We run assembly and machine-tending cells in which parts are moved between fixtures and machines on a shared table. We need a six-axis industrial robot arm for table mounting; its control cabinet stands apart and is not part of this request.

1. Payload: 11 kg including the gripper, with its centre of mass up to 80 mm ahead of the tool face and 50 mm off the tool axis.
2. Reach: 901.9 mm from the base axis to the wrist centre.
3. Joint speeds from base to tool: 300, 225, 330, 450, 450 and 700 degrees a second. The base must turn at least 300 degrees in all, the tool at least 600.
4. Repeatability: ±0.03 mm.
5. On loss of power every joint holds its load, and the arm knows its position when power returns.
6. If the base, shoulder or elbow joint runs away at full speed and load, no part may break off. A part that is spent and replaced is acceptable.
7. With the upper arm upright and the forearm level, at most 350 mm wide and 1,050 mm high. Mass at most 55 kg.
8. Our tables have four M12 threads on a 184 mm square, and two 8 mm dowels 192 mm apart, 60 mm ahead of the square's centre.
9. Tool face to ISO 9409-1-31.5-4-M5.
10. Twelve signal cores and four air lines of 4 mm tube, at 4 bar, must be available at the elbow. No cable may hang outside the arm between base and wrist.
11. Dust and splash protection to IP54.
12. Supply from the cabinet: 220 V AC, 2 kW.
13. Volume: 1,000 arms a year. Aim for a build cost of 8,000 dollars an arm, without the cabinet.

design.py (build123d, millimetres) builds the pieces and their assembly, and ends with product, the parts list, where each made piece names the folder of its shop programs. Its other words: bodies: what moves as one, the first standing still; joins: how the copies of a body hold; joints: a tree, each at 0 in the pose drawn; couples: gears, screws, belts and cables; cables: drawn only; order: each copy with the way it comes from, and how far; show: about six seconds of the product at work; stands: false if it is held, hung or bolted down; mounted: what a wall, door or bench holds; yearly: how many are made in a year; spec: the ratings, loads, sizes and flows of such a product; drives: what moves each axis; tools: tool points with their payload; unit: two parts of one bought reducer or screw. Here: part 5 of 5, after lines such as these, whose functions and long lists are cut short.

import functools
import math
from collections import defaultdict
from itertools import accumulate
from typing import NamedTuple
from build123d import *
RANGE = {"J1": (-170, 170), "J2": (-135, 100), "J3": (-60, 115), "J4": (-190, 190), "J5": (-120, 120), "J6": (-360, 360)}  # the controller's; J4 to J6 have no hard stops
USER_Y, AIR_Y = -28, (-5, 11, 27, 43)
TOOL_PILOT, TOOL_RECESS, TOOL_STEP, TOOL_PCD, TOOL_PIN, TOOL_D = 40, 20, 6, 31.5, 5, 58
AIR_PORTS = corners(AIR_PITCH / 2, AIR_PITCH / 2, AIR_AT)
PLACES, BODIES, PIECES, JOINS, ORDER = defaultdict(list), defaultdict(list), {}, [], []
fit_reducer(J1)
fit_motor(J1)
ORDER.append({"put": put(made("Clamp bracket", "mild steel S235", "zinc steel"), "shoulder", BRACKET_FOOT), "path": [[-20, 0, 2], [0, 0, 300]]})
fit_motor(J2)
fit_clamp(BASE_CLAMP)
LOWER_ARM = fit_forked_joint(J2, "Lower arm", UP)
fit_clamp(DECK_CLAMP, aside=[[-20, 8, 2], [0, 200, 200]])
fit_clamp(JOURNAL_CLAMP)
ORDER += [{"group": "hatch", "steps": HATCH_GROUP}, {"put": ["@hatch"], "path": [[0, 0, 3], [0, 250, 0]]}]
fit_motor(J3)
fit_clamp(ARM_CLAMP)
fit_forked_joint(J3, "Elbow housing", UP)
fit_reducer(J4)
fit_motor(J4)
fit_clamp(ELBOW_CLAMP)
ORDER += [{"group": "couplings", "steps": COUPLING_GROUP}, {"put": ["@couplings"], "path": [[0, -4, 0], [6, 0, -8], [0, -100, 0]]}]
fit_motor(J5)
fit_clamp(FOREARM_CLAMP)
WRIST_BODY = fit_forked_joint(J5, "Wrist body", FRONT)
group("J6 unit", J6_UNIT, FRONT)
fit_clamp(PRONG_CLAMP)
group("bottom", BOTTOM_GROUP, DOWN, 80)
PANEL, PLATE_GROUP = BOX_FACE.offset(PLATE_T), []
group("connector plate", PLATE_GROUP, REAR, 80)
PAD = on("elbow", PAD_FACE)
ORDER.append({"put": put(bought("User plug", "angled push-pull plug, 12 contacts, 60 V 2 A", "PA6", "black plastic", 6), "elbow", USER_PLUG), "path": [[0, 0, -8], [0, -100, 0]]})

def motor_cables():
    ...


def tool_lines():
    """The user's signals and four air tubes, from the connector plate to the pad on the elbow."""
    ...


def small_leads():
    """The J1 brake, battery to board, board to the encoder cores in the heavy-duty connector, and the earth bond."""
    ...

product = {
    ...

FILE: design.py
    # Electrics. The cabinet takes 200 to 240 V AC through its 16 A breaker, and holds the six amplifiers, the brake outputs and the two-channel stop circuit, which cuts the amplifiers and lets the brakes close.
    # Rails, all through the heavy-duty connector (10 A a contact, two in parallel for J1 and J2):
    #   motor phases, 200 V AC from the amplifiers: J1, J2 4.8 A (peak 17); J3 2.8 A (10); J4, J5 1.5 A (5.8); J6 1.3 A (4.7)
    #   brakes, 24 V DC from six outputs: 0.6 A for J1, by an orange lead of its own; 0.42 A for J2; 0.32 A for J3 to J5; 0.25 A for J6
    #   encoders, 5 V DC and 0.15 A each from the amplifiers, with an RS-485 pair back to them
    #   backup, 3.6 V and 0.3 mA from the battery pack, through the battery board's fuse, its six diodes and the grey cable, joined to the encoder cables at the connector; the pack is changed with the cabinet on
    # Each motor has an orange cable (three phases, earth, brake) and a green one (encoder supply, data, backup). The phases are 0.75 mm2 for J1 and J2, 0.5 for J3 and 0.34 for the rest.
    # The lines of J5 and J6 part at four couplings in the elbow, and those of J6 again in the forearm; each contact bears 7 A.
    # A motor's earth core bonds its link through masked seats and a zinc-plated plate or, at J6, the bare adapter. The yellow lead earths the connector plate, and the base has an earth screw of its own.
    # The user's twelve signal cores (60 V, 2 A) run from the round connector to the socket on the elbow, beside four air tubes. The arm has no fan and no stop button.
    "cables": [*motor_cables(), *tool_lines(), *small_leads()],
    "order": ORDER,
    "show": [
        {"move": {"J1": 60, "J2": -25, "J3": 5, "J5": -70}, "seconds": 1},
        {"move": {"J2": -52, "J3": 2, "J5": -40, "J6": 90}, "seconds": 0.8},
        {"move": {"J2": -5, "J3": 45, "J5": -75}, "seconds": 0.8},
        {"move": {"J1": -115, "J4": 100, "J6": -180}, "seconds": 1.4},
        {"move": {"J2": -48, "J3": 10, "J4": 0, "J5": -52}, "seconds": 0.9},
        {"move": {name: 0 for name in RANGE}, "seconds": 1.1},
    ],
    "stands": False,
    "mounted": ["Base-1"],
    # Every cover and lid has a gasket. The gaps between the links end at the lip seals of the reducers and the seals of the support bearings; a washdown build is left out
    "spec": {"grams": 45000, "volts": 220, "watts": 2000, "ip": 54, "mates": [["Tool flange-1", f"PCD {TOOL_PCD}"]],
             "flows": [{"of": "air", "bar": 4, "bore": 2.5, "in": list(PANEL.from_local_coords((*port, 3))), "out": list(PAD.from_local_coords((0, y, 3)))} for port, y in zip(AIR_PORTS, AIR_Y)]},
}
